**Hand-set ultra-high-purity stainless gas pressure regulator**

**Who and why**
- Chip fabs and laboratories feed tools from high-pressure cylinders and need steady, clean gas at a few bar.
- It stands in gas cabinets and panels. Users set it by hand against a gauge further down the line.

**Performance**
- Nitrogen, argon, helium, hydrogen. Panels are rated 240 bar at the inlet; proof 1.5 times, no burst at 3 times.
- Outlet settable up to 6 bar, and never above 9 bar. The line has its own 10 bar relief valve.
- Outlet moves at most 0.5 bar for 100 bar of inlet change.
- Purge flow of 200 standard l/min nitrogen from a cylinder run down to 15 bar; outlet drop is then unimportant.
- At most 1.5 bar per turn and 2 N m by hand; survives 4 N m at either end of travel.

**Purity**
- No threads, grease, rubber or copper alloy in the gas; wetted faces Ra 0.4 µm or better.
- Outside leak at most 1e-9 mbar l/s helium. Vacuum purges are done with the cylinder shut.

**Fit**
- Two opposed 1/4 inch face-seal ports, 94 mm between seal faces, axis 18 mm above the panel. The regulator carries the female nuts (9/16-18 UNF, 19.05 mm hexagon).
- It must lift out between fixed line ends.
- Two M5 screws from below, 22 mm apart along the port axis.
- At most 65 mm wide above the ports, 155 mm high at any setting, 1.5 kg.
- -20 to 65 °C.

**Service**
- The pressure-sensing side can be renewed with the ports still joined.

**Business**
- 4,000 a year; factory cost at most 180 euros.
- We are a valve and fittings maker with machining, presswork, welding, finishing and a clean room. Suppliers offer castings, forgings, mouldings, springs, sheet work, plating and printed parts.

# The design

## What the pressures ask

The inlet side must hold 240 bar, 360 at proof, and not burst at 720. The outlet side sees under 9 bar. The purity rules ban a sliding rubber seal and any thread in the gas. One element must therefore sense pressure and also separate the gas from the spring, screw and grease.

| Choice | Alternative | Why it loses |
|---|---|---|
| Metal diaphragm | Piston | A sliding seal needs rubber or grease to stay tight to helium |
| One stage | Two stages | One stage can meet 0.5 bar per 100 bar; a second valve and diaphragm add cost |
| Staked seat retainer | Threaded retainer | Puts a thread in the gas |
| Separate ring nut | Thread on the bonnet itself | The bonnet would scrub round on the foil as it tightens |
| Welded glands | Ports in one piece with the body | The nut's 9.1 mm back bore cannot pass a 12.65 mm collar |

## A valve between purge flow and inlet shift

Choked nitrogen passes about 11 standard l/min per mm² per bar absolute. With a flow coefficient of 0.8, 200 l/min at 16 bar absolute needs 1.4 mm². A 1.8 mm seat bore with a 0.8 mm pin through it leaves 2.0 mm². A lift of 0.45 mm opens about the same area round the cone, in series with the first, so I expect 220 to 280 l/min.

The bore also sets the inlet shift: 2.54 mm² × 10 MPa = 25 N per 100 bar. A diaphragm free over 44 mm, with a 26 mm pad, works on about 1000 mm², so the outlet moves 0.25 bar. A 30 mm diaphragm with an 18 mm pad has only 460 mm² and would move 0.55 bar. With its clamp and ring nut, the 44 mm one comes to 57 mm across, inside the 65.

The poppet is pushed, not tied. At 240 bar it closes with 61 N of gas and 15 N of spring. The 0.8 mm pin then carries 76 N, or 151 MPa. The full range spring would crush it, so the diaphragm lands on the retainer's hub after 0.65 mm: 0.2 of gap and 0.45 of lift.

## Holding the seat without a thread

The seat is PCTFE, 1.6 mm thick in a pocket 1.5 deep. Cooling by 40 K takes only about 0.004 mm off that 0.1 mm squeeze; what creep takes, most of all at 65 °C, has to be measured. A retainer sits on a shoulder above it, and a ring punch pushes a collar of the body, 1 mm high, over its flange. Gas thrust at 240 bar is 70 mm² × 24 MPa = 1.7 kN, and I estimate that the seat's squeeze adds as much. Under 3.4 kN the collar's root, π × 14 × 1 = 44 mm², sees 77 MPa in shear; its narrow contact on the flange sees about 175 MPa.

## Clamping a 0.1 mm foil

The diaphragm is hard-rolled 316L with one shallow wave. At 7 bar the wave carries 0.7 MPa × 11.5 mm / 0.1 mm = 80 MPa in tension. Bending adds much more: about 575 MPa at full stroke is my estimate, against a yield of 1000. Fatigue governs, as the foil flexes with every change of flow, and is still to be tested.

The rim seals metal on metal under a bead 0.25 mm wide on the bonnet. The ring nut, greased and tightened to 100 N m, gives about 15 kN; on 35 mm² that is 430 MPa. A dowel in a notch of the body's lip stops the bonnet turning. The notch and a 1 mm hole in the ring nut lead test helium to the joint.

## Setting by hand

The range spring has 4.8 mm wire, 28 mm outside and 3.5 active coils, about 124 N/mm. With 1 mm thread pitch, one turn changes the outlet by 124 N / 1000 mm² = 1.24 bar. A spring of half that rate in the same wire needs 3.5 more coils (16.8 mm) and 6.7 mm more travel, which takes the height from 140 to over 160 mm.

After 6.8 turns the spring is pressed by 6.7 mm, as the plate has followed through the 0.2 gap, and gives 830 N. Less 76 N for the poppet and about 25 N to bend the diaphragm, that leaves 7.3 bar at full inlet pressure and 7.9 from an empty cylinder. A stop nut then lands on the bush. Backing off 3 mm past zero frees the spring and shuts the valve; a collar under the bush keeps the screw in.

## Leading a leak away

A cracked diaphragm lets gas into the spring room. Through an open hole it would reach the cabinet, or from an open panel the room, where hydrogen can catch fire and nitrogen or argon can suffocate. So the bonnet has an M5 port at the back, which must be piped to a safe exhaust before gas is let in. An O-ring round the spring button seals the room above the port, as the gas would otherwise leak along the screw and bush. The ring slips on from below, and a washer pressed on the button's boss closes its groove and takes the spring. The knob's skirt is short enough to clear a fitting with an 8 mm hexagon by 1 mm at the highest setting. The port's flat lies 18.9 mm from the axis, which leaves 13.6 mm inside the 65 mm width, so the fitting must be a low elbow that leads the pipe off sideways.

I estimate the O-ring's drag at 15 N, which may stay on the spring when the knob is backed off. The valve needs 39 N to open, 24 to bend the diaphragm through the 0.2 gap and 15 for the poppet spring, so it still shuts.

## Ports that let go of a fixed line

Each nut slides back 15.1 mm, until its mouth lies 2.4 mm behind the seal face, so the regulator lifts straight out. The weld ends have a 1 mm wall on a 6.9 mm bore: 96 MPa hoop stress at 240 bar.

## Materials and processes for 4,000 a year

| Pieces | Material | Process |
|---|---|---|
| Body | 316L | Turned, milled, honed, electropolished |
| Glands | 316L | Turned, honed, electropolished, welded without wire |
| Poppet, spring holder, retainer | 316L | Turned, electropolished |
| Female nuts | 316L | Hexagon bar, turned; silvered thread against galling |
| Seat | PCTFE | Turned |
| Diaphragm | 316L, full hard | Blanked, wave stretched in a die |
| Poppet spring | 316L | Coiled, electropolished |
| Range spring | Spring steel | Coiled, ends ground, phosphated |
| Bonnet, ring nut, adjusting screw | 303 | Turned, passivated |
| Diaphragm plate, button, button washer, bush | Brass C360 | Turned |
| Knob insert | Brass C360 | Turned, slot broached |
| Knob, cap | PA6 | Moulded |
| Button seal, an O-ring 25 × 2 | NBR | Moulded |

The cost aim keeps 316L and electropolishing to the gas side, apart from the nuts. The turned dry pieces are free-cutting 303 and brass. Turning asks for straight bores, thread reliefs, and sealing faces cut in one chucking. The dowel and two thin M10 × 1 nuts are bought.

## Order of assembly

1. Electropolish body and glands. Slide the nuts on the glands; weld the glands to the body; wash.
2. Drop in holder, spring and poppet. Press in seat and retainer; stake.
3. Slip the greased O-ring on the button and press on the washer. Lay on diaphragm, plate, range spring and button.
4. Fit dowel, bush and screw to the bonnet, the screw from inside. Lower it and tighten the ring nut with the foot held by its flats.
5. Set the stop nut on gas; fit knob, lock nut and cap. Helium-test and bag.

## Check against the brief

| Target | Verdict |
|---|---|
| Proof 360, burst 720 bar | Not shown. With the seat's squeeze the collar sees about 4.2 kN at 360, close to its yield, and at 720 it would yield; the weld wall then sees about 290 MPa. The collar must be made higher and reach further over the flange before the tests |
| 6 bar settable | Met by calculation: 7.3 bar, shut, at 240 bar inlet. Only 6.4 if the cone's contact spreads to 2.8 mm, so to be confirmed when the stop nut is set |
| Never above 9 bar | To be tested; 7.9 plus a closing rise |
| 0.5 bar per 100 bar | To be tested. 0.25 at the bore, but 0.62 or more, a miss, if the cone's contact spreads to the bevel's 2.8 mm edge; the bevel must then be cut narrower |
| 200 l/min | To be tested; 220 to 280 expected |
| 1.5 bar per turn | Met: 1.24 |
| 2 N m by hand | Met by calculation: about 1.1 at friction 0.15 |
| 4 N m at the stops | To be tested; the bush is tightened to 20 |
| Nothing banned in the gas | Met: only 316L and PCTFE |
| Nitrogen, argon, helium, hydrogen | The first three are inert. Hydrogen can embrittle cold-worked 316L, so the diaphragm and poppet spring must be proved in it |
| Ra 0.4 µm, helium leak | To be tested |
| Ports, panel screws, lifting out | Met: 94, 18 and 22 mm; nuts retract |
| 65 mm wide, 155 high, 1.5 kg | Met without the vent's fitting: 57.6, 140 backed off, 1.35. An elbow that stands out at most 13.6 mm is still to be chosen |
| -20 to 65 °C | To be tested |
| Sensing side renewed in the line | Met, with the knob backed off and the vent's fitting taken out: the ring nut unscrews below the knob and the whole top lifts away. A thin 37 mm spanner must hold the foot against the 100 N m |
| 180 euros | Not costed; needs quotes for 4,000 a year before release. Served by brass and 303 on the dry side, one stage and a moulded knob |

I accept these weak spots:
- A worn seat means a new body, since the retainer is staked for life.
- At high settings the outlet droops about 0.4 bar for each 0.1 mm of lift.
- Backing off vents nothing downstream.
- Under vacuum the air pushes the diaphragm down with about 100 N and may open the valve, so the cylinder must be shut.
One more is still open: a diaphragm torn wide open, not just cracked, leaves the valve open. From 240 bar it then passes 3300 to 4200 l/min, while a vent fitting with a 2.5 mm bore carries about 470 at 10 bar. The line's relief valve must take the rest, or the outlet and the spring room rise above 10 bar. Its capacity has to be settled with the buyer before release.

design.py (build123d, millimetres) builds the pieces and their assembly, and ends with product, the parts list, where each made piece names the folder of its shop programs. Its other words: bodies: what moves as one, the first standing still; joins: how the copies of a body hold; joints: a tree, each at 0 in the pose drawn; after: joints that move first; holds_by: the pair that keeps a setting, or hand, or load; stops: copies that meet at the end of a range; followers: pushed along until they touch; springs: their two ends; order: each copy with the way it comes from, and how far; show: about six seconds of the product at work; stands: false if it is held, hung or bolted down; mounted: what a wall, door or bench holds; set: formed after fitting; bends: pressed aside as the other moves; yearly: how many are made in a year; spec: the ratings, loads, sizes and flows of such a product.

FILE: design.py
"""Single-stage ultra-high-purity gas regulator: 240 bar in at -X, up to 7 bar out at +X, free diaphragm, no thread in the gas."""
from math import radians, sin, tan

from build123d import *


BREAK, CHAMFER, LEAD = 0.2, 0.5, 0.7  # broken edges, handled edges, starts of outside threads
FINE, RELIEF_L = 1, 2  # pitch and thread relief of ring nut, bush and adjusting screw
FIT, PLAY = 0.05, 0.1  # clearances of centring and of loose fits
POINT = 140  # carbide drill point
TAN30 = tan(radians(30))
CROWN_W = 4  # the 30 degree cone that chamfers the corners of a hexagon, on diameter
CROWN_H = CROWN_W / 2 * TAN30

# Body
BODY_D, BODY_H = 49, 30
FOOT_D, FOOT_H, FOOT_AF = 45, 5, 37
SOLE_D, SOLE = 14.5, 0.4  # relief in the base
MOUNT_M, MOUNT_CORE, MOUNT_SPAN, MOUNT_THREAD, MOUNT_DEPTH = 5, 4.2, 22, 8, 11  # two M5 panel screws
RING_M, BODY_RELIEF_D, BODY_THREAD_TOP = 50, 48, 38.7  # M50 x 1
RIM_Z, RIM_D, LIP_D, BODY_TOP = 39, 46.5, 48.6, 43.5  # the diaphragm's land, and the lip that centres diaphragm and bonnet
NOTCH_W, NOTCH_Z = 2.38, 39.5  # takes the bonnet's dowel, and leads test helium to the seal
CHAMBER_D, FLOOR_Z, VALVE_D, VALVE_Z = 43, 37.5, 8, 15.5
POCKET_D, POCKET_Z = 14, 34.1  # for the seat retainer
STAKE_D, STAKE_DEPTH, STAKE_BORE, STAKE_H = 16, 0.6, 12.6, 1  # the punch's print, and the collar that it pushes over the retainer
OUTLET_D, OUTLET_X = 4, 16  # offset hole from the chamber to the outlet
INLET_END, OUTLET_END = 2, 13.5  # where the port drills stop, from the axis
PORT_Z, PORT_SPAN = 18, 94
RECESS_D, RECESS_X, RECESS_R = 20, 21.5, 0.38
STUB_D, STUB_X = 9.7, 24
CUFF = 0.3  # the stub's rim centres the gland and melts into the seam
SEAM_X = STUB_X - CUFF
WELD_BORE, WELD_LAND = 6.9, 1  # both weld ends are bored out to a wall of 1

# Gland and nut: 1/4 inch face seal, female, thread 9/16-18 UNF
BORE, BEAD_D, BEAD_H, BEAD_R = 4.6, 7.85, 0.4, 0.8
HEAD_D, HEAD_L, COLLAR_D, COLLAR_L, NECK_D = 11.4, 2.8, 12.65, 4.8, 8.9
GLAND_L = PORT_SPAN / 2 - SEAM_X
WELD_END_L = WELD_LAND + (WELD_BORE - BORE) / 2 / TAN30
NUT_AF, NUT_L, NUT_MOUTH, NUT_BACK_D = 19.05, 20.6, 12.7, 9.1
NUT_M, NUT_PITCH, NUT_CORE, NUT_ENTRY_D, NUT_ENTRY = 14.29, 1.411, 12.9, 15, 1
NUT_THREAD_L = 9  # the thread runs out in the plain bore that centres the gasket
NUT_ROUND_D, NUT_ROUND_L, LEAK_D = 18.6, 3, 1.6
NUT_X = PORT_SPAN / 2 + NUT_MOUTH - NUT_L
NUT_TURNS = (-147, 135)

# Valve
SHUT_GAP, LIFT = 0.2, 0.45  # the shut poppet's pin stands clear of the slack diaphragm
STROKE = SHUT_GAP + LIFT
HOLDER_BASE, HOLDER_H, PURGE_D, PURGE_H = 1.5, 11.5, 1.6, 3.2
GUIDE_D, PILOT_D, PILOT_L = 3, 4.6, 1.5
SEAT_D, SEAT_H, SEAT_PRESS, SEAT_SQUEEZE = 10.5, 1.6, 0.05, 0.1  # drawn free: it is that much wider and thicker than its pocket
SEAT_BORE, BEVEL_D, BEVEL_ANGLE = 1.8, 2.8, 140  # Cv about 0.09; the outlet shifts 0.25 bar for 100 bar at the inlet
BEVEL_H = (BEVEL_D - SEAT_BORE) / 2 / tan(radians(BEVEL_ANGLE / 2))
SEAT_Z = POCKET_Z - SEAT_H
LEDGE_Z = SEAT_Z + SEAT_SQUEEZE
PIN_D, POPPET_D, POPPET_Z, SHANK_L = 0.8, 6, 21, 9
POPPET_L = RIM_Z - SHUT_GAP - POPPET_Z
APEX = SEAT_Z + BEVEL_H + SEAT_BORE / 2 * TAN30 - POPPET_Z  # of the poppet's 120 degree cone
POPPET_SPRING_Z = VALVE_Z + HOLDER_BASE
POPPET_SPRING = dict(wire=0.9, outer=6.6, active_coils=8, free_length=17, fitted_length=POPPET_Z + SHANK_L - POPPET_SPRING_Z)  # 15 N
RETAINER_H, RETAINER_FLANGE = RIM_Z - STROKE - POCKET_Z, FLOOR_Z - STAKE_DEPTH - STAKE_H - POCKET_Z
HUB_D, THROAT_D, PIN_HOLE_D = 10.5, 2, 1.2
GAS_HOLE_D, GAS_HOLE_H = 1.6, 2.7

# Diaphragm and its loading
FOIL, FOIL_D, FREE_D, CLAMP_D = 0.1, 46.3, 44, 44.5  # between the last two lies the crest of the bonnet's bead: 15 kN, 430 MPa
PAD_D, PAD_H, PAD_R, PLATE_D, PLATE_H, OVERTRAVEL = 26, 1.5, 0.5, 32, 5, 0.2
WAVE_FOOT_R, WAVE_ANGLE = 0.5, 22  # one wave arches from the pad to the clamp, and carries the gas in tension; 120 N/mm, 260 at 7 bar
WAVE_R = (FREE_D - PAD_D) / 4 / sin(radians(WAVE_ANGLE)) - WAVE_FOOT_R
FOIL_Z = RIM_Z + FOIL
BOSS_D, BOSS_H, SPRING_BORE = 18, 3, 29
RANGE_SPRING = dict(wire=4.8, outer=28, active_coils=3.5, free_length=39.6, fitted_length=39.5)  # 124 N/mm
SPRING_Z = FOIL_Z + PLATE_H
BUTTON_Z = SPRING_Z + RANGE_SPRING["fitted_length"]
BUTTON_D, BUTTON_H, DIMPLE_D, DIMPLE_DEPTH, DIMPLE_ANGLE = 28.8, 5, 7, 2, 118
GROOVE_D, GROOVE_Z, GROOVE_TOP, SEAL_H, SEAL_R = 25.7, 1.3, 4, 2.1, 0.6  # an O-ring 25 x 2 round the button keeps leaked gas from the screw and bush
BUTTON_PRESS = 0.05  # the O-ring and its washer are drawn that much tighter than their seats on the button
TRAVEL = 6.8  # 830 N, less 75 N on the poppet and 25 N to bend the diaphragm, on 1000 mm2: 7.3 bar, and 7.9 from an empty cylinder
BACK_OFF = 3  # the knob rises to 140 overall and leaves even the longest range spring free, so that the valve shuts

# Adjusting screw, bush and insert
SCREW_M, SCREW_AF, SCREW_L, SCREW_FLAT_L, SCREW_RELIEF_D = 10, 8, 45.5, 15, 8.5
TIP_FLAT_D, TIP_D, TIP_L, STOP_D, STOP_L = 2, 6, 4, 13.5, 2.5
SCREW_Z = BUTTON_Z + BUTTON_H - DIMPLE_DEPTH - (DIMPLE_D - TIP_FLAT_D) / 2 / tan(radians(DIMPLE_ANGLE / 2))
BUSH_M, BUSH_L, BUSH_HEAD, BUSH_AF, BUSH_RELIEF_D = 16, 8, 3, 19.05, 14.5
BUSH_Z = SCREW_Z + TIP_L + STOP_L + BACK_OFF
JAM_AF, JAM_H = 16, 5  # thin nuts M10 x 1
JAM_Z = BUSH_Z + BUSH_L + BUSH_HEAD + TRAVEL
INSERT_AF, INSERT_H, INSERT_D, INSERT_END = 19.05, 6, 18, 1
SLOT_L, SLOT_W, SLOT_R = SCREW_M + 2 * PLAY, SCREW_AF + PLAY, 2
INSERT_Z = JAM_Z + JAM_H

# Ring nut (heights from its lower face) and bonnet (from the diaphragm)
RING_Z, RING_H, RING_D, RING_AF, RING_TURN = 30.8, 36.7, 57, 53.5, -7
BAND_D, BAND_H, SEAM_D, TEST_D, TEST_H = 53.4, 10, 50.4, 1, 8.7
RING_THREAD_L, RING_RELIEF_D, RING_RELIEF_L, RING_CORE, RING_LIP = 7.5, 50.3, 2.5, 48.95, 5
FLANGE_D, FLANGE_START = 48.8, 5
DOWEL_D, DOWEL_L, DOWEL_Y, DOWEL_H, DOWEL_PILOT, DOWEL_DRILLED = 2, 6, 18.2, 3.3, 1.8, 5.6  # keeps the bonnet from turning with the ring nut
SHOULDER_D, RING_BORE = 46.8, 47
SHOULDER_H = RING_Z + RING_H - FOIL_Z
BONNET_D, BONNET_R = 39, 1.5
BONNET_NECK_H, BONNET_H, BONNET_TOP_D = 46.5, BUSH_Z + BUSH_L - FOIL_Z, 27
BONNET_BACKING, BONNET_BORE_H, ROOF_D = 1.3, 51.5, 24
ENTRY_BORE, SEAL_BORE_H = 29.8, 38  # wide enough below the sealing bore for the O-ring to pass the vent's edge untouched
VENT_M, VENT_H, VENT_Y, VENT_FACE_D = 5, 34, 18.9, 9  # the M5 vent port lies at the back, below the O-ring's lowest place

# Knob and cap (heights from KNOB_Z; the skirt starts SKIRT_EDGE above it)
KNOB_Z, KNOB_H, KNOB_TURN, DRAFT = 76.5, 60.5, -20, 1
SKIRT_D, SKIRT_H, WAIST_D, WAIST_H, KNOB_D, PARTING_H = 47, 7, 52.2, 26, 57.6, 46
SKIRT_EDGE = 9  # with the knob right down, clears the 8 mm hexagon of the vent's fitting by 1
BROW_D, BROW_H, BROW_R, REBATE_D, RIM_H = 56.6, 55.2, 1.5, 49, 57
FLUTES, FLUTE_X, FLUTE_FLAT, FLUTE_R = 6, 26.1, 5.5, 9
PANEL_X, PANEL_R, ARCH_H, ARCH_R, ARCH_ANGLE = 23.1, 25.5, 20, 37, 35  # the arched panel in the skirt
SOCKET_D, SOCKET_H, TOWER_D, KNOB_HUB_D = 40.8, 18, 36.4, 26.5
WELL_D, WELL_H, WELL_FLOOR_D, WELL_FLARE_H, WEB, CORNER_R = 47.6, 22, 44.8, 33, 2.4, 0.6
HUB_H = INSERT_Z - KNOB_Z
DECK_H = HUB_H + INSERT_H
CAP_D, CAP_H, CAP_WALL = 48.6, 55.6, 2
HOOKS, HOOK_X, HOOK_W, HOOK_T, HOOK_ROOT, HOOK_SLOT, BARB, BARB_L = 2, 16.3, 7, 1.2, 0.5, 2.5, 0.7, 3.5
PRY_W, PRY_H = 4, 1  # notch for a blade under the cap's edge, at the rear hook
CATCH_Z = DECK_H - WEB + PLAY - BARB - CAP_H  # the barb's crest; its 45 degree back bears on the edge of the slot
SLOPE = tan(radians(DRAFT))

BOTTOM = (Align.CENTER, Align.CENTER, Align.MIN)


def turn(*outline, mode=Mode.ADD):
    """Revolves an outline of (diameter, z) about Z."""
    with BuildSketch(Plane.XZ, mode=Mode.PRIVATE) as section:
        Polygon(*[(d / 2, z) for d, z in outline], align=None)
    revolve(section.sketch, Axis.Z, mode=mode)


def rims(piece, *places):
    """The circular edges about Z at these (diameter, z)."""
    circles = piece.edges().filter_by(GeomType.CIRCLE)
    return [e for e in circles for d, z in places if abs(2 * e.radius - d) < 1e-3 and (e.arc_center - Vector(0, 0, z)).length < 1e-3]


def point(d, angle=POINT):
    """Length of a drill's point."""
    return d / 2 / tan(radians(angle / 2))


def tapered(d, length):
    """A moulded diameter, that much further along its draft."""
    return d - 2 * length * SLOPE


def drill(plane, d, depth, angle=POINT):
    """A drilled hole along the plane's normal, with its point."""
    add(plane * Solid.make_cylinder(d / 2, depth).fuse(Pos(0, 0, depth) * Solid.make_cone(d / 2, 0, point(d, angle))), mode=Mode.SUBTRACT)


def hexagon(across_flats, height):
    with BuildSketch(mode=Mode.PRIVATE) as section:
        RegularPolygon(across_flats / 2, 6, major_radius=False)
    return Solid.extrude(section.face(), (0, 0, height))


def port_recess():
    """The ring-shaped recess round a weld stub and the stub's weld end, along Z from the body's axis."""
    cuff = NECK_D + FIT
    with BuildPart(mode=Mode.PRIVATE) as recess:
        turn((0, SEAM_X - WELD_END_L), (BORE, SEAM_X - WELD_END_L), (WELD_BORE, SEAM_X - WELD_LAND), (WELD_BORE, SEAM_X), (cuff, SEAM_X), (cuff, STUB_X),
             (STUB_D, STUB_X), (STUB_D, RECESS_X), (RECESS_D, RECESS_X), (RECESS_D, BODY_D), (0, BODY_D))
        fillet(rims(recess, (STUB_D, RECESS_X), (RECESS_D, RECESS_X)), RECESS_R)
    return recess.part


def body_blank():
    """The body as machined, before the seat retainer is staked in."""
    recess, thread_z = port_recess(), BODY_H + RELIEF_L
    with BuildPart() as body:
        turn((0, 0), (FOOT_D, 0), (FOOT_D, FOOT_H), (BODY_D, FOOT_H), (BODY_D, BODY_H), (BODY_RELIEF_D, BODY_H), (BODY_RELIEF_D, thread_z),
             (RING_M, thread_z), (RING_M, BODY_THREAD_TOP - LEAD), (LIP_D, BODY_THREAD_TOP), (LIP_D, BODY_TOP), (RIM_D, BODY_TOP), (RIM_D, RIM_Z),
             (CHAMBER_D, RIM_Z), (CHAMBER_D, FLOOR_Z), (POCKET_D, FLOOR_Z), (POCKET_D, POCKET_Z), (SEAT_D, POCKET_Z), (SEAT_D, LEDGE_Z), (VALVE_D, LEDGE_Z), (VALVE_D, VALVE_Z), (0, VALVE_Z))
        chamfer(rims(body, (FOOT_D, 0), (BODY_D, FOOT_H)), CHAMFER)
        chamfer(rims(body, (LIP_D, BODY_TOP), (RIM_D, BODY_TOP), (CHAMBER_D, RIM_Z), (SEAT_D, POCKET_Z), (VALVE_D, LEDGE_Z)), BREAK)
        Cylinder(SOLE_D / 2, SOLE, align=BOTTOM, mode=Mode.SUBTRACT)
        for side, end in ((-1, INLET_END), (1, OUTLET_END)):
            with Locations((0, side * (FOOT_AF + FOOT_D) / 2, 0)):
                Box(BODY_D, FOOT_D, FOOT_H, align=BOTTOM, mode=Mode.SUBTRACT)
            mount = Plane((side * MOUNT_SPAN / 2, 0, 0))
            add(mount * Solid.make_cylinder(MOUNT_M / 2, MOUNT_THREAD), mode=Mode.SUBTRACT)
            drill(mount, MOUNT_CORE, MOUNT_DEPTH)
            add(Plane((0, 0, PORT_Z), z_dir=(side, 0, 0)) * recess, mode=Mode.SUBTRACT)
            drill(Plane((side * STUB_X, 0, PORT_Z), z_dir=(-side, 0, 0)), BORE, STUB_X - end)
        drill(Plane((OUTLET_X, 0, FLOOR_Z), z_dir=(0, 0, -1)), OUTLET_D, FLOOR_Z - PORT_Z)
        with Locations((0, RIM_D / 2, NOTCH_Z)):
            Box(NOTCH_W, RIM_D / 4, BODY_TOP, align=BOTTOM, mode=Mode.SUBTRACT)
    return body.part


def make_body():
    print_z = FLOOR_Z - STAKE_DEPTH
    with BuildPart() as body:
        add(body_blank())
        turn((0, print_z), (STAKE_D, print_z), (STAKE_D, FLOOR_Z), (0, FLOOR_Z), mode=Mode.SUBTRACT)
        turn((STAKE_BORE, print_z - STAKE_H), (POCKET_D, print_z - STAKE_H), (POCKET_D, print_z), (STAKE_BORE, print_z))
    return body.part


def make_gland():
    face, step, back = GLAND_L - BEAD_H, GLAND_L - HEAD_L, GLAND_L - COLLAR_L
    with BuildPart() as gland:
        turn((WELD_BORE, 0), (NECK_D, 0), (NECK_D, back), (COLLAR_D, back), (COLLAR_D, step), (HEAD_D, step), (HEAD_D, face), (BORE, face), (BORE, WELD_END_L), (WELD_BORE, WELD_LAND))
        chamfer(rims(gland, (HEAD_D, face), (COLLAR_D, step), (COLLAR_D, back)), BREAK)
        with Locations((0, 0, GLAND_L - BEAD_R)):
            Torus(BEAD_D / 2, BEAD_R)
    return gland.part


def make_female_nut():
    shoulder, thread_z = NUT_L - NUT_MOUTH - COLLAR_L, NUT_L - NUT_THREAD_L
    entry_z, corners = NUT_L - NUT_ENTRY, NUT_ROUND_D + CROWN_W
    with BuildPart() as nut:
        turn((NUT_BACK_D, 0), (NUT_ROUND_D, 0), (NUT_ROUND_D, NUT_ROUND_L), (corners, NUT_ROUND_L + CROWN_H), (corners, NUT_L - CROWN_H), (NUT_ROUND_D, NUT_L),
             (NUT_ENTRY_D, NUT_L), (NUT_ENTRY_D, entry_z), (NUT_M, entry_z - (NUT_ENTRY_D - NUT_M) / 2), (NUT_M, thread_z),
             (NUT_CORE, thread_z - NUT_PITCH), (NUT_CORE, shoulder), (NUT_BACK_D, shoulder))
        chamfer(rims(nut, (NUT_ROUND_D, 0)), CHAMFER)
        chamfer(rims(nut, (NUT_BACK_D, shoulder), (NUT_ENTRY_D, NUT_L)), BREAK)
        add(hexagon(NUT_AF, NUT_L), mode=Mode.INTERSECT)
        with Locations((0, 0, NUT_L - NUT_MOUTH)):  # leak-test holes at the gasket
            Cylinder(LEAK_D / 2, 2 * NUT_AF, rotation=(90, 0, 0), mode=Mode.SUBTRACT)
    return nut.part


def make_spring_holder():
    base = VALVE_D - 2 * PLAY
    with BuildPart() as holder:
        turn((GUIDE_D, 0), (base, 0), (base, HOLDER_BASE), (PILOT_D, HOLDER_BASE), (PILOT_D, HOLDER_H), (GUIDE_D, HOLDER_H))
        chamfer(rims(holder, (base, 0)), CHAMFER)
        chamfer(rims(holder, (PILOT_D, HOLDER_H)), BREAK)
        with Locations((0, 0, PURGE_H)):  # sweeps the room under the poppet
            Cylinder(PURGE_D / 2, VALVE_D, rotation=(90, 0, 0), mode=Mode.SUBTRACT)
    return holder.part


def make_poppet():
    shank, pilot_z = GUIDE_D - PLAY, SHANK_L - PILOT_L
    with BuildPart() as poppet:
        turn((0, 0), (shank, 0), (shank, pilot_z), (PILOT_D, pilot_z), (PILOT_D, SHANK_L), (POPPET_D, SHANK_L), (POPPET_D, APEX - POPPET_D / 2 * TAN30),
             (PIN_D, APEX - PIN_D / 2 * TAN30), (PIN_D, POPPET_L), (0, POPPET_L))
        chamfer(rims(poppet, (shank, 0), (PILOT_D, pilot_z)), BREAK)
        fillet(rims(poppet, (PIN_D, POPPET_L)), BREAK / 2)
    return poppet.part


def make_seat():
    """Shut in its pocket and squeezed on the body's ledge. The cone seals at the bore, and spreads onto the flatter bevel under full inlet pressure."""
    outside = SEAT_D + SEAT_PRESS
    with BuildPart() as seat:
        turn((BEVEL_D, 0), (outside, 0), (outside, SEAT_H), (SEAT_BORE, SEAT_H), (SEAT_BORE, BEVEL_H))
        chamfer(rims(seat, (outside, 0)), BREAK)
    return seat.part


def make_seat_retainer():
    """The flange is staked down on the body and backs the seat; the gas leaves the hub sideways, and its top stops the stroke."""
    flange = POCKET_D - FIT
    with BuildPart() as retainer:
        turn((THROAT_D, 0), (flange, 0), (flange, RETAINER_FLANGE), (HUB_D, RETAINER_FLANGE), (HUB_D, RETAINER_H), (PIN_HOLE_D, RETAINER_H), (PIN_HOLE_D, GAS_HOLE_H), (THROAT_D, GAS_HOLE_H))
        chamfer(rims(retainer, (flange, 0), (HUB_D, RETAINER_H)), BREAK)
        with Locations(Pos(0, 0, GAS_HOLE_H) * Rot(0, 90, 0), Pos(0, 0, GAS_HOLE_H) * Rot(90, 0, 0)):
            Cylinder(GAS_HOLE_D / 2, POCKET_D, mode=Mode.SUBTRACT)
    return retainer.part


def foil_line(z):
    """The diaphragm's underside (z = 0) or top (z = FOIL), from the axis outward."""
    off = z - FOIL / 2
    with BuildLine() as line:
        last = Line((0, z), (PAD_D / 2, z))
        for radius, angle in ((WAVE_FOOT_R - off, WAVE_ANGLE), (WAVE_R + off, -2 * WAVE_ANGLE), (WAVE_FOOT_R - off, WAVE_ANGLE)):
            last = JernArc(last @ 1, last % 1, radius, angle)
        Line(last @ 1, (FOIL_D / 2, z))
    return line.line


def make_diaphragm():
    under, over = foil_line(0), foil_line(FOIL)
    with BuildPart() as diaphragm:
        with BuildSketch(Plane.XZ):
            with BuildLine():
                add([under, over])
                Line((0, 0), (0, FOIL))
                Line((FOIL_D / 2, 0), (FOIL_D / 2, FOIL))
            make_face()
        revolve(axis=Axis.Z)
    return diaphragm.part


def make_diaphragm_plate():
    top, pad = PLATE_H + BOSS_H, PAD_D + 2 * PAD_R
    with BuildPart() as plate:
        turn((0, 0), (pad, 0), (pad, PAD_H), (PLATE_D - PLAY, PAD_H), (PLATE_D - PLAY, PLATE_H), (BOSS_D, PLATE_H), (BOSS_D, top), (0, top))
        fillet(rims(plate, (pad, 0)), PAD_R)
        chamfer(rims(plate, (BOSS_D, top), (PLATE_D - PLAY, PLATE_H)), CHAMFER)
        chamfer(rims(plate, (PLATE_D - PLAY, PAD_H)), BREAK)
    return plate.part


def make_spring(wire, outer, fitted_length, **_):
    with BuildPart() as spring:
        Cylinder(outer / 2, fitted_length, align=BOTTOM)
        Hole(outer / 2 - wire)
    return spring.part


def make_poppet_spring():
    return make_spring(**POPPET_SPRING)


def make_range_spring():
    return make_spring(**RANGE_SPRING)


def make_spring_button():
    with BuildPart() as button:
        turn((0, -BOSS_H), (BOSS_D, -BOSS_H), (BOSS_D, GROOVE_Z), (GROOVE_D, GROOVE_Z),
             (GROOVE_D, GROOVE_TOP), (BUTTON_D, GROOVE_TOP), (BUTTON_D, BUTTON_H), (0, BUTTON_H))
        drill(Plane((0, 0, BUTTON_H), z_dir=(0, 0, -1)), DIMPLE_D, DIMPLE_DEPTH, DIMPLE_ANGLE)
        chamfer(rims(button, (BOSS_D, -BOSS_H)), CHAMFER)
        chamfer(rims(button, (GROOVE_D, GROOVE_Z), (BUTTON_D, GROOVE_TOP), (BUTTON_D, BUTTON_H)), BREAK)
    return button.part


def make_button_washer():
    """Closes the O-ring's groove from below, and lies between the button and the range spring."""
    with BuildPart() as washer:
        turn((BOSS_D - BUTTON_PRESS, 0), (BUTTON_D, 0), (BUTTON_D, GROOVE_Z), (BOSS_D - BUTTON_PRESS, GROOVE_Z))
        chamfer(washer.edges().filter_by(GeomType.CIRCLE), BREAK)
    return washer.part


def make_button_seal():
    """The O-ring, as squeezed between the button's groove and the bonnet's bore."""
    with BuildPart() as seal:
        outline = [(GROOVE_D - BUTTON_PRESS, 0), (SPRING_BORE, 0), (SPRING_BORE, SEAL_H), (GROOVE_D - BUTTON_PRESS, SEAL_H)]
        turn(*outline)
        fillet(rims(seal, *outline), SEAL_R)
    return seal.part


def make_bonnet():
    nose, flange_h, stop, roof = RIM_D - FIT, SHOULDER_H - RING_LIP, PLATE_H + OVERTRAVEL, BONNET_H - BUSH_L
    with BuildPart() as bonnet:
        turn((FREE_D, 0), (CLAMP_D, 0), (nose, (nose - CLAMP_D) / 2 * TAN30), (nose, FLANGE_START), (FLANGE_D, FLANGE_START), (FLANGE_D, flange_h), (SHOULDER_D, flange_h),
             (SHOULDER_D, SHOULDER_H), (BONNET_D, SHOULDER_H), (BONNET_D, BONNET_NECK_H), (BONNET_TOP_D, BONNET_H), (BUSH_M, BONNET_H), (BUSH_M, roof), (ROOF_D, roof),
             (SPRING_BORE, BONNET_BORE_H), (SPRING_BORE, SEAL_BORE_H), (ENTRY_BORE, SEAL_BORE_H - (ENTRY_BORE - SPRING_BORE) / 2 / TAN30), (ENTRY_BORE, stop), (PLATE_D, stop), (PLATE_D, BONNET_BACKING), (FREE_D - 2 * BONNET_BACKING / TAN30, BONNET_BACKING))
        fillet(rims(bonnet, (BONNET_D, SHOULDER_H)), BONNET_R)
        chamfer(rims(bonnet, (FLANGE_D, FLANGE_START), (SHOULDER_D, SHOULDER_H), (ENTRY_BORE, stop), (BUSH_M, BONNET_H)), BREAK)
        chamfer(rims(bonnet, (PLATE_D, BONNET_BACKING)), CHAMFER)
        for way, d in ((-1, VENT_M), (1, VENT_FACE_D)):  # the vent's thread inward, and outward the flat for its fitting
            add(Plane((0, VENT_Y, VENT_H), z_dir=(0, way, 0)) * Solid.make_cylinder(d / 2, BONNET_D / 4), mode=Mode.SUBTRACT)
        dowel_hole = Plane((0, nose / 2, DOWEL_H), z_dir=(0, -1, 0))
        drill(dowel_hole, DOWEL_PILOT, DOWEL_DRILLED, DIMPLE_ANGLE)
        add(dowel_hole * Solid.make_cylinder(DOWEL_D / 2, nose / 2 - DOWEL_Y), mode=Mode.SUBTRACT)
    return bonnet.part


def make_dowel():
    with BuildPart() as dowel:
        Cylinder(DOWEL_D / 2, DOWEL_L, align=BOTTOM)
        chamfer(dowel.edges().filter_by(GeomType.CIRCLE), BREAK)
    return dowel.part


def make_ring_nut():
    lip, relief_top = RING_H - RING_LIP, RING_THREAD_L + RING_RELIEF_L
    with BuildPart() as ring:
        turn((RING_M, 0), (BAND_D, 0), (BAND_D, BAND_H), (RING_D, BAND_H + (RING_D - BAND_D) / 2), (RING_D, RING_H), (SEAM_D, RING_H), (RING_BORE, RING_H - (SEAM_D - RING_BORE) / 2 * TAN30),
             (RING_BORE, lip), (RING_CORE, lip), (RING_CORE, relief_top), (RING_RELIEF_D, relief_top), (RING_RELIEF_D, RING_THREAD_L), (RING_M, RING_THREAD_L))
        chamfer(rims(ring, (BAND_D, 0), (RING_D, RING_H)), LEAD)
        chamfer(rims(ring, (RING_M, 0)), BREAK)
        Box(RING_AF, 2 * RING_D, RING_H, align=BOTTOM, mode=Mode.INTERSECT)
        drill(Plane((BAND_D / 2, 0, TEST_H), z_dir=(-1, 0, 0)), TEST_D, BAND_D / 4)  # helium test of the diaphragm's joint
    return ring.part


def make_threaded_bush():
    top, thread_l, face = BUSH_L + BUSH_HEAD, BUSH_L - RELIEF_L, BUSH_AF - CHAMFER
    with BuildPart() as bush:
        turn((SCREW_M, 0), (BUSH_M, 0), (BUSH_M, thread_l), (BUSH_RELIEF_D, thread_l), (BUSH_RELIEF_D, BUSH_L),
             (face + CROWN_W, BUSH_L), (face + CROWN_W, top - CROWN_H), (face, top), (SCREW_M, top))
        chamfer(rims(bush, (BUSH_M, 0)), LEAD)
        chamfer(rims(bush, (SCREW_M, 0), (SCREW_M, top)), BREAK)
        add(hexagon(BUSH_AF, top), mode=Mode.INTERSECT)
    return bush.part


def make_adjusting_screw():
    collar_top = TIP_L + STOP_L
    with BuildPart() as screw:
        turn((0, 0), (TIP_FLAT_D, 0), (TIP_D, point(TIP_D - TIP_FLAT_D, DIMPLE_ANGLE)), (TIP_D, TIP_L), (STOP_D, TIP_L), (STOP_D, collar_top), (SCREW_RELIEF_D, collar_top),
             (SCREW_RELIEF_D, collar_top + RELIEF_L), (SCREW_M, collar_top + RELIEF_L), (SCREW_M, SCREW_L), (0, SCREW_L))
        chamfer(rims(screw, (SCREW_M, SCREW_L)), LEAD)
        chamfer(rims(screw, (STOP_D, TIP_L), (STOP_D, collar_top)), BREAK)
        with Locations(*[(0, side * (SCREW_AF + SCREW_M) / 2, SCREW_L - SCREW_FLAT_L) for side in (1, -1)]):  # flats that the knob drives
            Box(SCREW_M, SCREW_M, SCREW_FLAT_L, align=BOTTOM, mode=Mode.SUBTRACT)
    return screw.part


def make_thin_nut():
    face = JAM_AF - CHAMFER
    with BuildPart() as nut:
        turn((SCREW_M, 0), (face, 0), (face + CROWN_W, CROWN_H), (face + CROWN_W, JAM_H - CROWN_H), (face, JAM_H), (SCREW_M, JAM_H))
        add(hexagon(JAM_AF, JAM_H), mode=Mode.INTERSECT)
    return nut.part


def insert_outside():
    """A hexagon between two round ends, so that the plastic holds it against turning and pulling."""
    middle = Pos(0, 0, INSERT_END) * hexagon(INSERT_AF, INSERT_H - 2 * INSERT_END)
    return Solid.make_cylinder(INSERT_D / 2, INSERT_H).fuse(middle)


def make_knob_insert():
    with BuildPart() as insert:
        add(insert_outside())
        with BuildSketch():
            RectangleRounded(SLOT_L, SLOT_W, SLOT_R)
        extrude(amount=INSERT_H, mode=Mode.SUBTRACT)
    return insert.part


def knob_outside():
    """The fluted barrel, parted at its widest line."""
    flare = tan(radians(ARCH_ANGLE))
    with BuildPart(mode=Mode.PRIVATE) as arch:  # what the arched panel leaves of the skirt
        with Locations((PANEL_X - PANEL_R, 0, 0)):
            Cone(PANEL_R, PANEL_R + PARTING_H * SLOPE, PARTING_H, align=BOTTOM)
        with Locations((PANEL_X + ARCH_H * SLOPE - ARCH_R, 0, 0)):
            Cone(ARCH_R - ARCH_H * flare, ARCH_R + (KNOB_H - ARCH_H) * flare, KNOB_H, align=BOTTOM, rotation=(0, 0, 180))
    with BuildPart(mode=Mode.PRIVATE) as barrel:
        with BuildSketch(Plane.XZ) as outline:
            with BuildLine():
                skirt = Line((SKIRT_D / 2, 0), (SKIRT_D / 2 + SKIRT_H * SLOPE, SKIRT_H))
                waist = TangentArc(skirt @ 1, (WAIST_D / 2, WAIST_H), tangent=skirt % 1)
                belly = TangentArc(waist @ 1, (KNOB_D / 2, PARTING_H), tangent=waist % 1)
                Polyline(belly @ 1, (BROW_D / 2, BROW_H), (REBATE_D / 2, RIM_H), (0, RIM_H), (0, 0), skirt @ 0)
            make_face()
            fillet(outline.vertices().filter_by_position(Axis.Y, BROW_H - 0.1, BROW_H + 0.1), BROW_R)
        revolve(axis=Axis.Z)
        add(arch.part, mode=Mode.INTERSECT)
        with BuildSketch(Plane.XY.offset(PARTING_H)) as flutes:
            with PolarLocations(FLUTE_X + FLUTE_R, FLUTES):
                SlotCenterToCenter(FLUTE_FLAT, 2 * FLUTE_R, rotation=90)
        for way in (1, -1):
            extrude(flutes.sketch, amount=PARTING_H, dir=(0, 0, way), taper=-DRAFT, mode=Mode.SUBTRACT)
    return barrel.part


def knob_well():
    """The room under the cap, which cores the barrel round the deck, with two slots for the cap's hooks."""
    with BuildPart(mode=Mode.PRIVATE) as well:
        turn((0, DECK_H), (tapered(TOWER_D + 2 * WEB, DECK_H - WELL_H), DECK_H), (TOWER_D + 2 * WEB, WELL_H), (WELL_FLOOR_D, WELL_H), (tapered(WELL_D, CAP_H - WELL_FLARE_H), WELL_FLARE_H),
             (WELL_D, CAP_H), (REBATE_D - PLAY, CAP_H), (REBATE_D, RIM_H), (0, RIM_H))
        fillet(rims(well, (TOWER_D + 2 * WEB, WELL_H), (WELL_FLOOR_D, WELL_H)), CORNER_R)
        with BuildSketch(Plane.XY.offset(DECK_H)):
            with PolarLocations(HOOK_X + PLAY - HOOK_SLOT / 2, HOOKS):
                Rectangle(HOOK_SLOT, HOOK_W + 2 * BREAK)
        extrude(amount=-WEB)
    return well.part


def make_knob():
    under_deck = DECK_H - WEB
    with BuildPart() as knob:
        add(knob_outside())
        turn((0, 0), (SOCKET_D, 0), (tapered(SOCKET_D, SOCKET_H), SOCKET_H), (TOWER_D, WELL_H), (tapered(TOWER_D, under_deck - WELL_H), under_deck),
             (KNOB_HUB_D, under_deck), (tapered(KNOB_HUB_D, under_deck - HUB_H), HUB_H), (0, HUB_H), mode=Mode.SUBTRACT)  # socket over the bonnet
        fillet(rims(knob, (KNOB_HUB_D, under_deck)), CORNER_R)
        add([knob_well(), Pos(0, 0, HUB_H) * insert_outside()], mode=Mode.SUBTRACT)
        with Locations((-REBATE_D / 2, 0, CAP_H - PRY_H)):
            Box(KNOB_D - WELL_D, PRY_W, KNOB_H, align=BOTTOM, mode=Mode.SUBTRACT)
        Cylinder(KNOB_D / 2, SKIRT_EDGE, align=BOTTOM, mode=Mode.SUBTRACT)  # room for the vent's fitting
    return knob.part


def make_knob_cap():
    edge, crown, tip, crest, back = RIM_H - CAP_H, KNOB_H - CAP_H, CATCH_Z - BARB_L, HOOK_X + BARB, HOOK_X - HOOK_T
    root = crown - CAP_WALL - 1.2  # the hooks start inside the dome's wall
    with BuildPart() as cap:
        with BuildSketch(Plane.XZ):
            with BuildLine():
                dome = TangentArc((0, crown), (tapered(CAP_D, edge) / 2, edge), tangent=(1, 0))
                under = TangentArc((0, crown - CAP_WALL), (CAP_D / 2 - CAP_WALL, 0), tangent=(1, 0))
                Polyline(dome @ 1, (CAP_D / 2, 0), under @ 1)
                Line(dome @ 0, under @ 0)
            make_face()
        revolve(axis=Axis.Z)
        with BuildPart(mode=Mode.PRIVATE) as hook:
            with BuildSketch(Plane.XY.offset(root)):
                with Locations(((back + crest) / 2, 0)):
                    Rectangle(crest - back + 2 * (root - tip) * SLOPE, HOOK_W + (root - tip) * SLOPE)
            extrude(amount=tip - root, taper=DRAFT)
            with BuildSketch(Plane.XZ):
                Polygon((HOOK_X, CATCH_Z + BARB), (crest + BARB, CATCH_Z - BARB), (CAP_D, CATCH_Z - BARB), (CAP_D, -HOOK_ROOT), (crest + BARB, -HOOK_ROOT), (HOOK_X, -HOOK_ROOT - BARB_L), align=None)  # neck
                Polygon((crest - 2 * BARB, tip), (crest + BARB, tip), (crest + BARB, tip + 1.5 * (BARB_L - CHAMFER)), align=None)  # lead-in
            extrude(amount=HOOK_W, both=True, mode=Mode.SUBTRACT)
        with PolarLocations(0, HOOKS):
            add(hook.part)
        fillet([edge for edge in cap.edges(Select.NEW) if edge.center().Z > 0], CORNER_R)
    return cap.part


if __name__ == "__main__":
    gland, nut, thin_nut = make_gland(), make_female_nut(), make_thin_nut()
    ports = [Pos(0, 0, PORT_Z) * Rot(0, side * 90, 0) for side in (-1, 1)]
    turned = Rot(0, 0, KNOB_TURN)
    assembly = Compound(children=[
        make_body(),  # Body-1
        *[port * Pos(0, 0, SEAM_X) * gland for port in ports],  # Gland
        *[port * Pos(0, 0, NUT_X) * Rot(0, 0, angle) * nut for port, angle in zip(ports, NUT_TURNS)],  # Female nut
        Pos(0, 0, VALVE_Z) * make_spring_holder(),  # Spring holder-1
        Pos(0, 0, POPPET_SPRING_Z) * make_poppet_spring(),  # Poppet spring-1
        Pos(0, 0, POPPET_Z) * make_poppet(),  # Poppet-1
        Pos(0, 0, SEAT_Z) * make_seat(),  # Seat-1
        Pos(0, 0, POCKET_Z) * make_seat_retainer(),  # Seat retainer-1
        Pos(0, 0, RIM_Z) * make_diaphragm(),  # Diaphragm-1
        Pos(0, 0, FOIL_Z) * make_diaphragm_plate(),  # Diaphragm plate-1
        Pos(0, 0, SPRING_Z) * make_range_spring(),  # Range spring-1
        Pos(0, 0, BUTTON_Z) * make_spring_button(),  # Spring button-1
        Pos(0, 0, BUTTON_Z + GROOVE_Z) * make_button_seal(),  # Button seal-1
        Pos(0, 0, BUTTON_Z) * make_button_washer(),  # Button washer-1
        Pos(0, 0, FOIL_Z) * make_bonnet(),  # Bonnet-1
        Pos(0, DOWEL_Y, FOIL_Z + DOWEL_H) * Rot(-90, 0, 0) * make_dowel(),  # Dowel-1
        Pos(0, 0, RING_Z) * Rot(0, 0, RING_TURN) * make_ring_nut(),  # Ring nut-1
        Pos(0, 0, BUSH_Z) * make_threaded_bush(),  # Threaded bush-1
        Pos(0, 0, SCREW_Z) * turned * make_adjusting_screw(),  # Adjusting screw-1
        *[Pos(0, 0, z) * thin_nut for z in (JAM_Z, INSERT_Z + INSERT_H)],  # Thin nut
        Pos(0, 0, INSERT_Z) * turned * make_knob_insert(),  # Knob insert-1
        Pos(0, 0, KNOB_Z) * turned * make_knob(),  # Knob-1
        Pos(0, 0, KNOB_Z + CAP_H) * turned * make_knob_cap(),  # Knob cap-1
    ])


def made(name, material, finish, **more):
    return {name: {"folder": name.lower().replace(" ", "_"), "material": material, "finish": finish, **more}}


def thread(male, d, pitch, start, end):
    return {"male": male, "d": d, "pitch": pitch, "from": [0, 0, start], "to": [0, 0, end]}


def put(copy, travel, way=(0, 0, 1)):
    return {"put": [copy], "from": list(way), "travel": travel}


WETTED, DRY, BRASS, BLUE = "stainless steel 316L", "stainless steel 303", "brass C360", "#0a3cb4 plastic"
UP, ORIGIN = [0, 0, 1], [0, 0, 0]
FULL_TURN, BACKED_OFF, SETTING = -360 * TRAVEL / FINE, 360 * BACK_OFF / FINE, -1800  # the knob at its two stops, and at about 5 bar
SIDES = (("inlet nut", 1, -1), ("outlet nut", 2, 1))

product = {
    "name": "Ultra-high-purity gas pressure regulator",
    "yearly": 4000,
    "pieces": {
        **made("Body", WETTED, "polished stainless", set=True, threads=[thread(True, RING_M, FINE, BODY_H + RELIEF_L, BODY_THREAD_TOP)]),
        **made("Gland", WETTED, "polished stainless"),
        **made("Female nut", WETTED, "stainless", threads=[thread(False, NUT_M, NUT_PITCH, NUT_L - NUT_THREAD_L, NUT_L - NUT_ENTRY)]),
        **made("Spring holder", WETTED, "polished stainless"),
        **made("Poppet spring", WETTED, "stainless"),  # spring temper
        **made("Poppet", WETTED, "polished stainless"),
        **made("Seat", "PCTFE", "white plastic"),
        **made("Seat retainer", WETTED, "polished stainless"),
        **made("Diaphragm", WETTED, "polished stainless", flexible=True),  # hard-rolled, yield 1000 MPa: the grade's name carries no temper
        **made("Diaphragm plate", BRASS, "brass"),
        **made("Range spring", "spring steel", "blackened steel"),
        **made("Spring button", BRASS, "brass"),
        **made("Button seal", "NBR", "#1a1a1a plastic", flexible=True),  # O-ring 25 x 2, on the dry side
        **made("Button washer", BRASS, "brass"),
        **made("Bonnet", DRY, "stainless", threads=[thread(False, BUSH_M, FINE, BONNET_H - BUSH_L, BONNET_H)]),
        "Dowel": {"bought": "ISO2338 2x6", "finish": "stainless"},
        **made("Ring nut", DRY, "stainless", threads=[thread(False, RING_M, FINE, 0, RING_THREAD_L)]),
        **made("Threaded bush", BRASS, "brass", threads=[thread(True, BUSH_M, FINE, 0, BUSH_L - RELIEF_L), thread(False, SCREW_M, FINE, 0, BUSH_L + BUSH_HEAD)]),
        **made("Adjusting screw", DRY, "stainless", threads=[thread(True, SCREW_M, FINE, TIP_L + STOP_L + RELIEF_L, SCREW_L)]),
        "Thin nut": {"bought": "ISO4035 M10x1", "finish": "stainless"},  # with the fine pitch it is sold as ISO 8675
        **made("Knob insert", BRASS, "brass"),
        **made("Knob", "PA6", BLUE),
        **made("Knob cap", "PA6", BLUE),
    },
    "bodies": {
        "body": ["Body-1"],
        "knob": ["Knob-1", "Knob cap-1", "Knob insert-1", "Adjusting screw-1", "Thin nut-1", "Thin nut-2"],
        "button": ["Spring button-1", "Button seal-1", "Button washer-1"],
        "plate": ["Diaphragm plate-1", "Diaphragm-1"],  # the plate lies loose, and only the diaphragm's middle goes with it
        "poppet": ["Poppet-1"],
        **{name: [f"Female nut-{k}"] for name, k, _ in SIDES},
    },
    "joins": [
        ["Gland-1", "Body-1", "weld"], ["Gland-2", "Body-1", "weld"],  # TIG butt welds, the body turning under the torch; one pass, no wire, argon inside
        ["Seat-1", "Body-1", "press"],
        ["Body-1", "Seat retainer-1", "stake"],  # the collar bears 4.4 kN before it yields; 240 bar lifts with 1.7 kN
        ["Dowel-1", "Bonnet-1", "press"],
        ["Button seal-1", "Spring button-1", "press"],  # grips the groove's floor by its own stretch
        ["Button washer-1", "Spring button-1", "press"],
        ["Knob-1", "Knob insert-1", "overmould"],
        ["Knob cap-1", "Knob-1", "snap"],
    ],
    "joints": [
        {"name": "set", "type": "screw", "on": "body", "moves": "knob", "at": ORIGIN, "axis": UP, "pitch": FINE, "range": [FULL_TURN, BACKED_OFF]},
        {"name": "load", "type": "slide", "on": "body", "moves": "button", "at": [0, 0, BUTTON_Z], "axis": UP, "range": [-TRAVEL, 0]},  # backed off, the screw leaves it lying on the free spring
        {"name": "sense", "type": "slide", "on": "body", "moves": "plate", "at": [0, 0, FOIL_Z], "axis": UP, "range": [-STROKE, OVERTRAVEL], "after": {"set": SETTING}, "holds_by": "load"},
        {"name": "valve", "type": "slide", "on": "body", "moves": "poppet", "at": [0, 0, POPPET_Z], "axis": UP, "range": [-LIFT, 0]},
        *[{"name": name, "type": "turn-slide", "on": "body", "moves": name, "at": [side * NUT_X, 0, PORT_Z], "axis": [side, 0, 0], "range": [STUB_X - NUT_X, 0], "holds_by": "hand"} for name, _, side in SIDES],
    ],
    "stops": [
        {"joint": "set", "at": BACKED_OFF, "between": ["Adjusting screw-1", "Threaded bush-1"]},
        {"joint": "set", "at": FULL_TURN, "between": ["Thin nut-1", "Threaded bush-1"]},
        {"joint": "sense", "at": OVERTRAVEL, "between": ["Diaphragm plate-1", "Bonnet-1"]},
        {"joint": "sense", "at": -STROKE, "between": ["Diaphragm-1", "Seat retainer-1"]},
        {"joint": "valve", "at": 0, "between": ["Poppet-1", "Seat-1"]},
    ],
    "followers": [{"joint": "load", "between": ["Spring button-1", "Adjusting screw-1"], "toward": 1}, {"joint": "valve", "between": ["Poppet-1", "Diaphragm-1"], "toward": 1}],
    "bends": [["Diaphragm-1", clamp] for clamp in ("Body-1", "Bonnet-1")],  # its rim stays clamped while its middle goes with the plate
    "springs": [
        {"copy": "Range spring-1", "from": ["plate", [0, 0, SPRING_Z]], "to": ["button", [0, 0, BUTTON_Z]]},
        {"copy": "Poppet spring-1", "from": ["body", [0, 0, POPPET_SPRING_Z]], "to": ["poppet", [0, 0, POPPET_Z + SHANK_L]]},
    ],
    "order": [
        {"put": ["Body-1"]},
        *[step for name, k, side in SIDES for step in (
            {"group": name, "steps": [{"put": [f"Gland-{k}"]}, put(f"Female nut-{k}", 40, (-side, 0, 0))]}, put("@" + name, 20, (side, 0, 0)))],
        put("Spring holder-1", 35), put("Poppet spring-1", 35), put("Poppet-1", 30), put("Seat-1", 15), put("Seat retainer-1", 15),  # pressed home on the seat, and staked
        put("Diaphragm-1", 10), put("Diaphragm plate-1", 10), put("Range spring-1", 10),
        {"group": "button", "steps": [{"put": ["Spring button-1"]}, put("Button seal-1", 10, (0, 0, -1)), put("Button washer-1", 10, (0, 0, -1))]}, put("@button", 10),
        {"group": "bonnet", "steps": [{"put": ["Bonnet-1"]}, put("Dowel-1", 10, (0, 1, 0)), put("Threaded bush-1", 15), put("Adjusting screw-1", 95, (0, 0, -1))]},
        put("@bonnet", 55), put("Ring nut-1", 100), put("Thin nut-1", 25),  # bush 20 N m; ring nut 100 N m, with PFPE grease on thread and lip; the stop nut is set on gas
        {"group": "knob", "steps": [{"put": ["Knob insert-1"]}, put("Knob-1", 50)]},
        put("@knob", 60), put("Thin nut-2", 20), put("Knob cap-1", 15),
    ],
    "show": [
        {"move": {"set": SETTING, "sense": -STROKE}, "seconds": 2.5},  # the knob loads the spring and the valve opens
        {"move": {"sense": -SHUT_GAP - LIFT / 3}, "seconds": 0.7},  # outlet pressure rises and the valve throttles
        {"move": {"sense": -SHUT_GAP}, "seconds": 0.7},  # no demand: it shuts
        {"move": {"set": 0, "sense": 0}, "seconds": 2.1},
    ],
    "stands": False,
    "mounted": ["Body-1"],
    "spec": {
        "size": [PORT_SPAN + 2 * NUT_MOUTH, RING_D, KNOB_Z + KNOB_H],
        "grams": 1350,
        "bar": 240,  # at the inlet
        "range_c": [-20, 65],
        "meets": ["N2", "Ar", "He", "H2"],
        "wetted": ["Body-1", "Gland-1", "Gland-2", "Spring holder-1", "Poppet spring-1", "Poppet-1", "Seat-1", "Seat retainer-1", "Diaphragm-1"],
        "mates": [[f"Female nut-{k}", "face seal 1/4 female", [side * PORT_SPAN / 2, 0, PORT_Z], [side, 0, 0]] for _, k, side in SIDES] + [["Body-1", "M5"], ["Bonnet-1", "M5"]],
        "flows": [{"of": "nitrogen", "bar": 240, "in": [2 - PORT_SPAN / 2, 0, PORT_Z], "out": [PORT_SPAN / 2 - 2, 0, PORT_Z], "open": {"sense": -STROKE, "valve": -LIFT}, "shut": {"sense": 0, "valve": 0}}],  # 240 bar up to the seat and 7 behind it
        "work": [{"drive": "set", "by": "hand", "out": "load", "travel": TRAVEL, "newtons": 830}],
        "loads": [{"in": "Gland-1", "bar": 240}, {"in": "Gland-2", "bar": 7}, {"on": "Seat retainer-1", "newtons": 1700, "way": UP}, {"joint": "set", "newton_metres": 5}],
    },
}
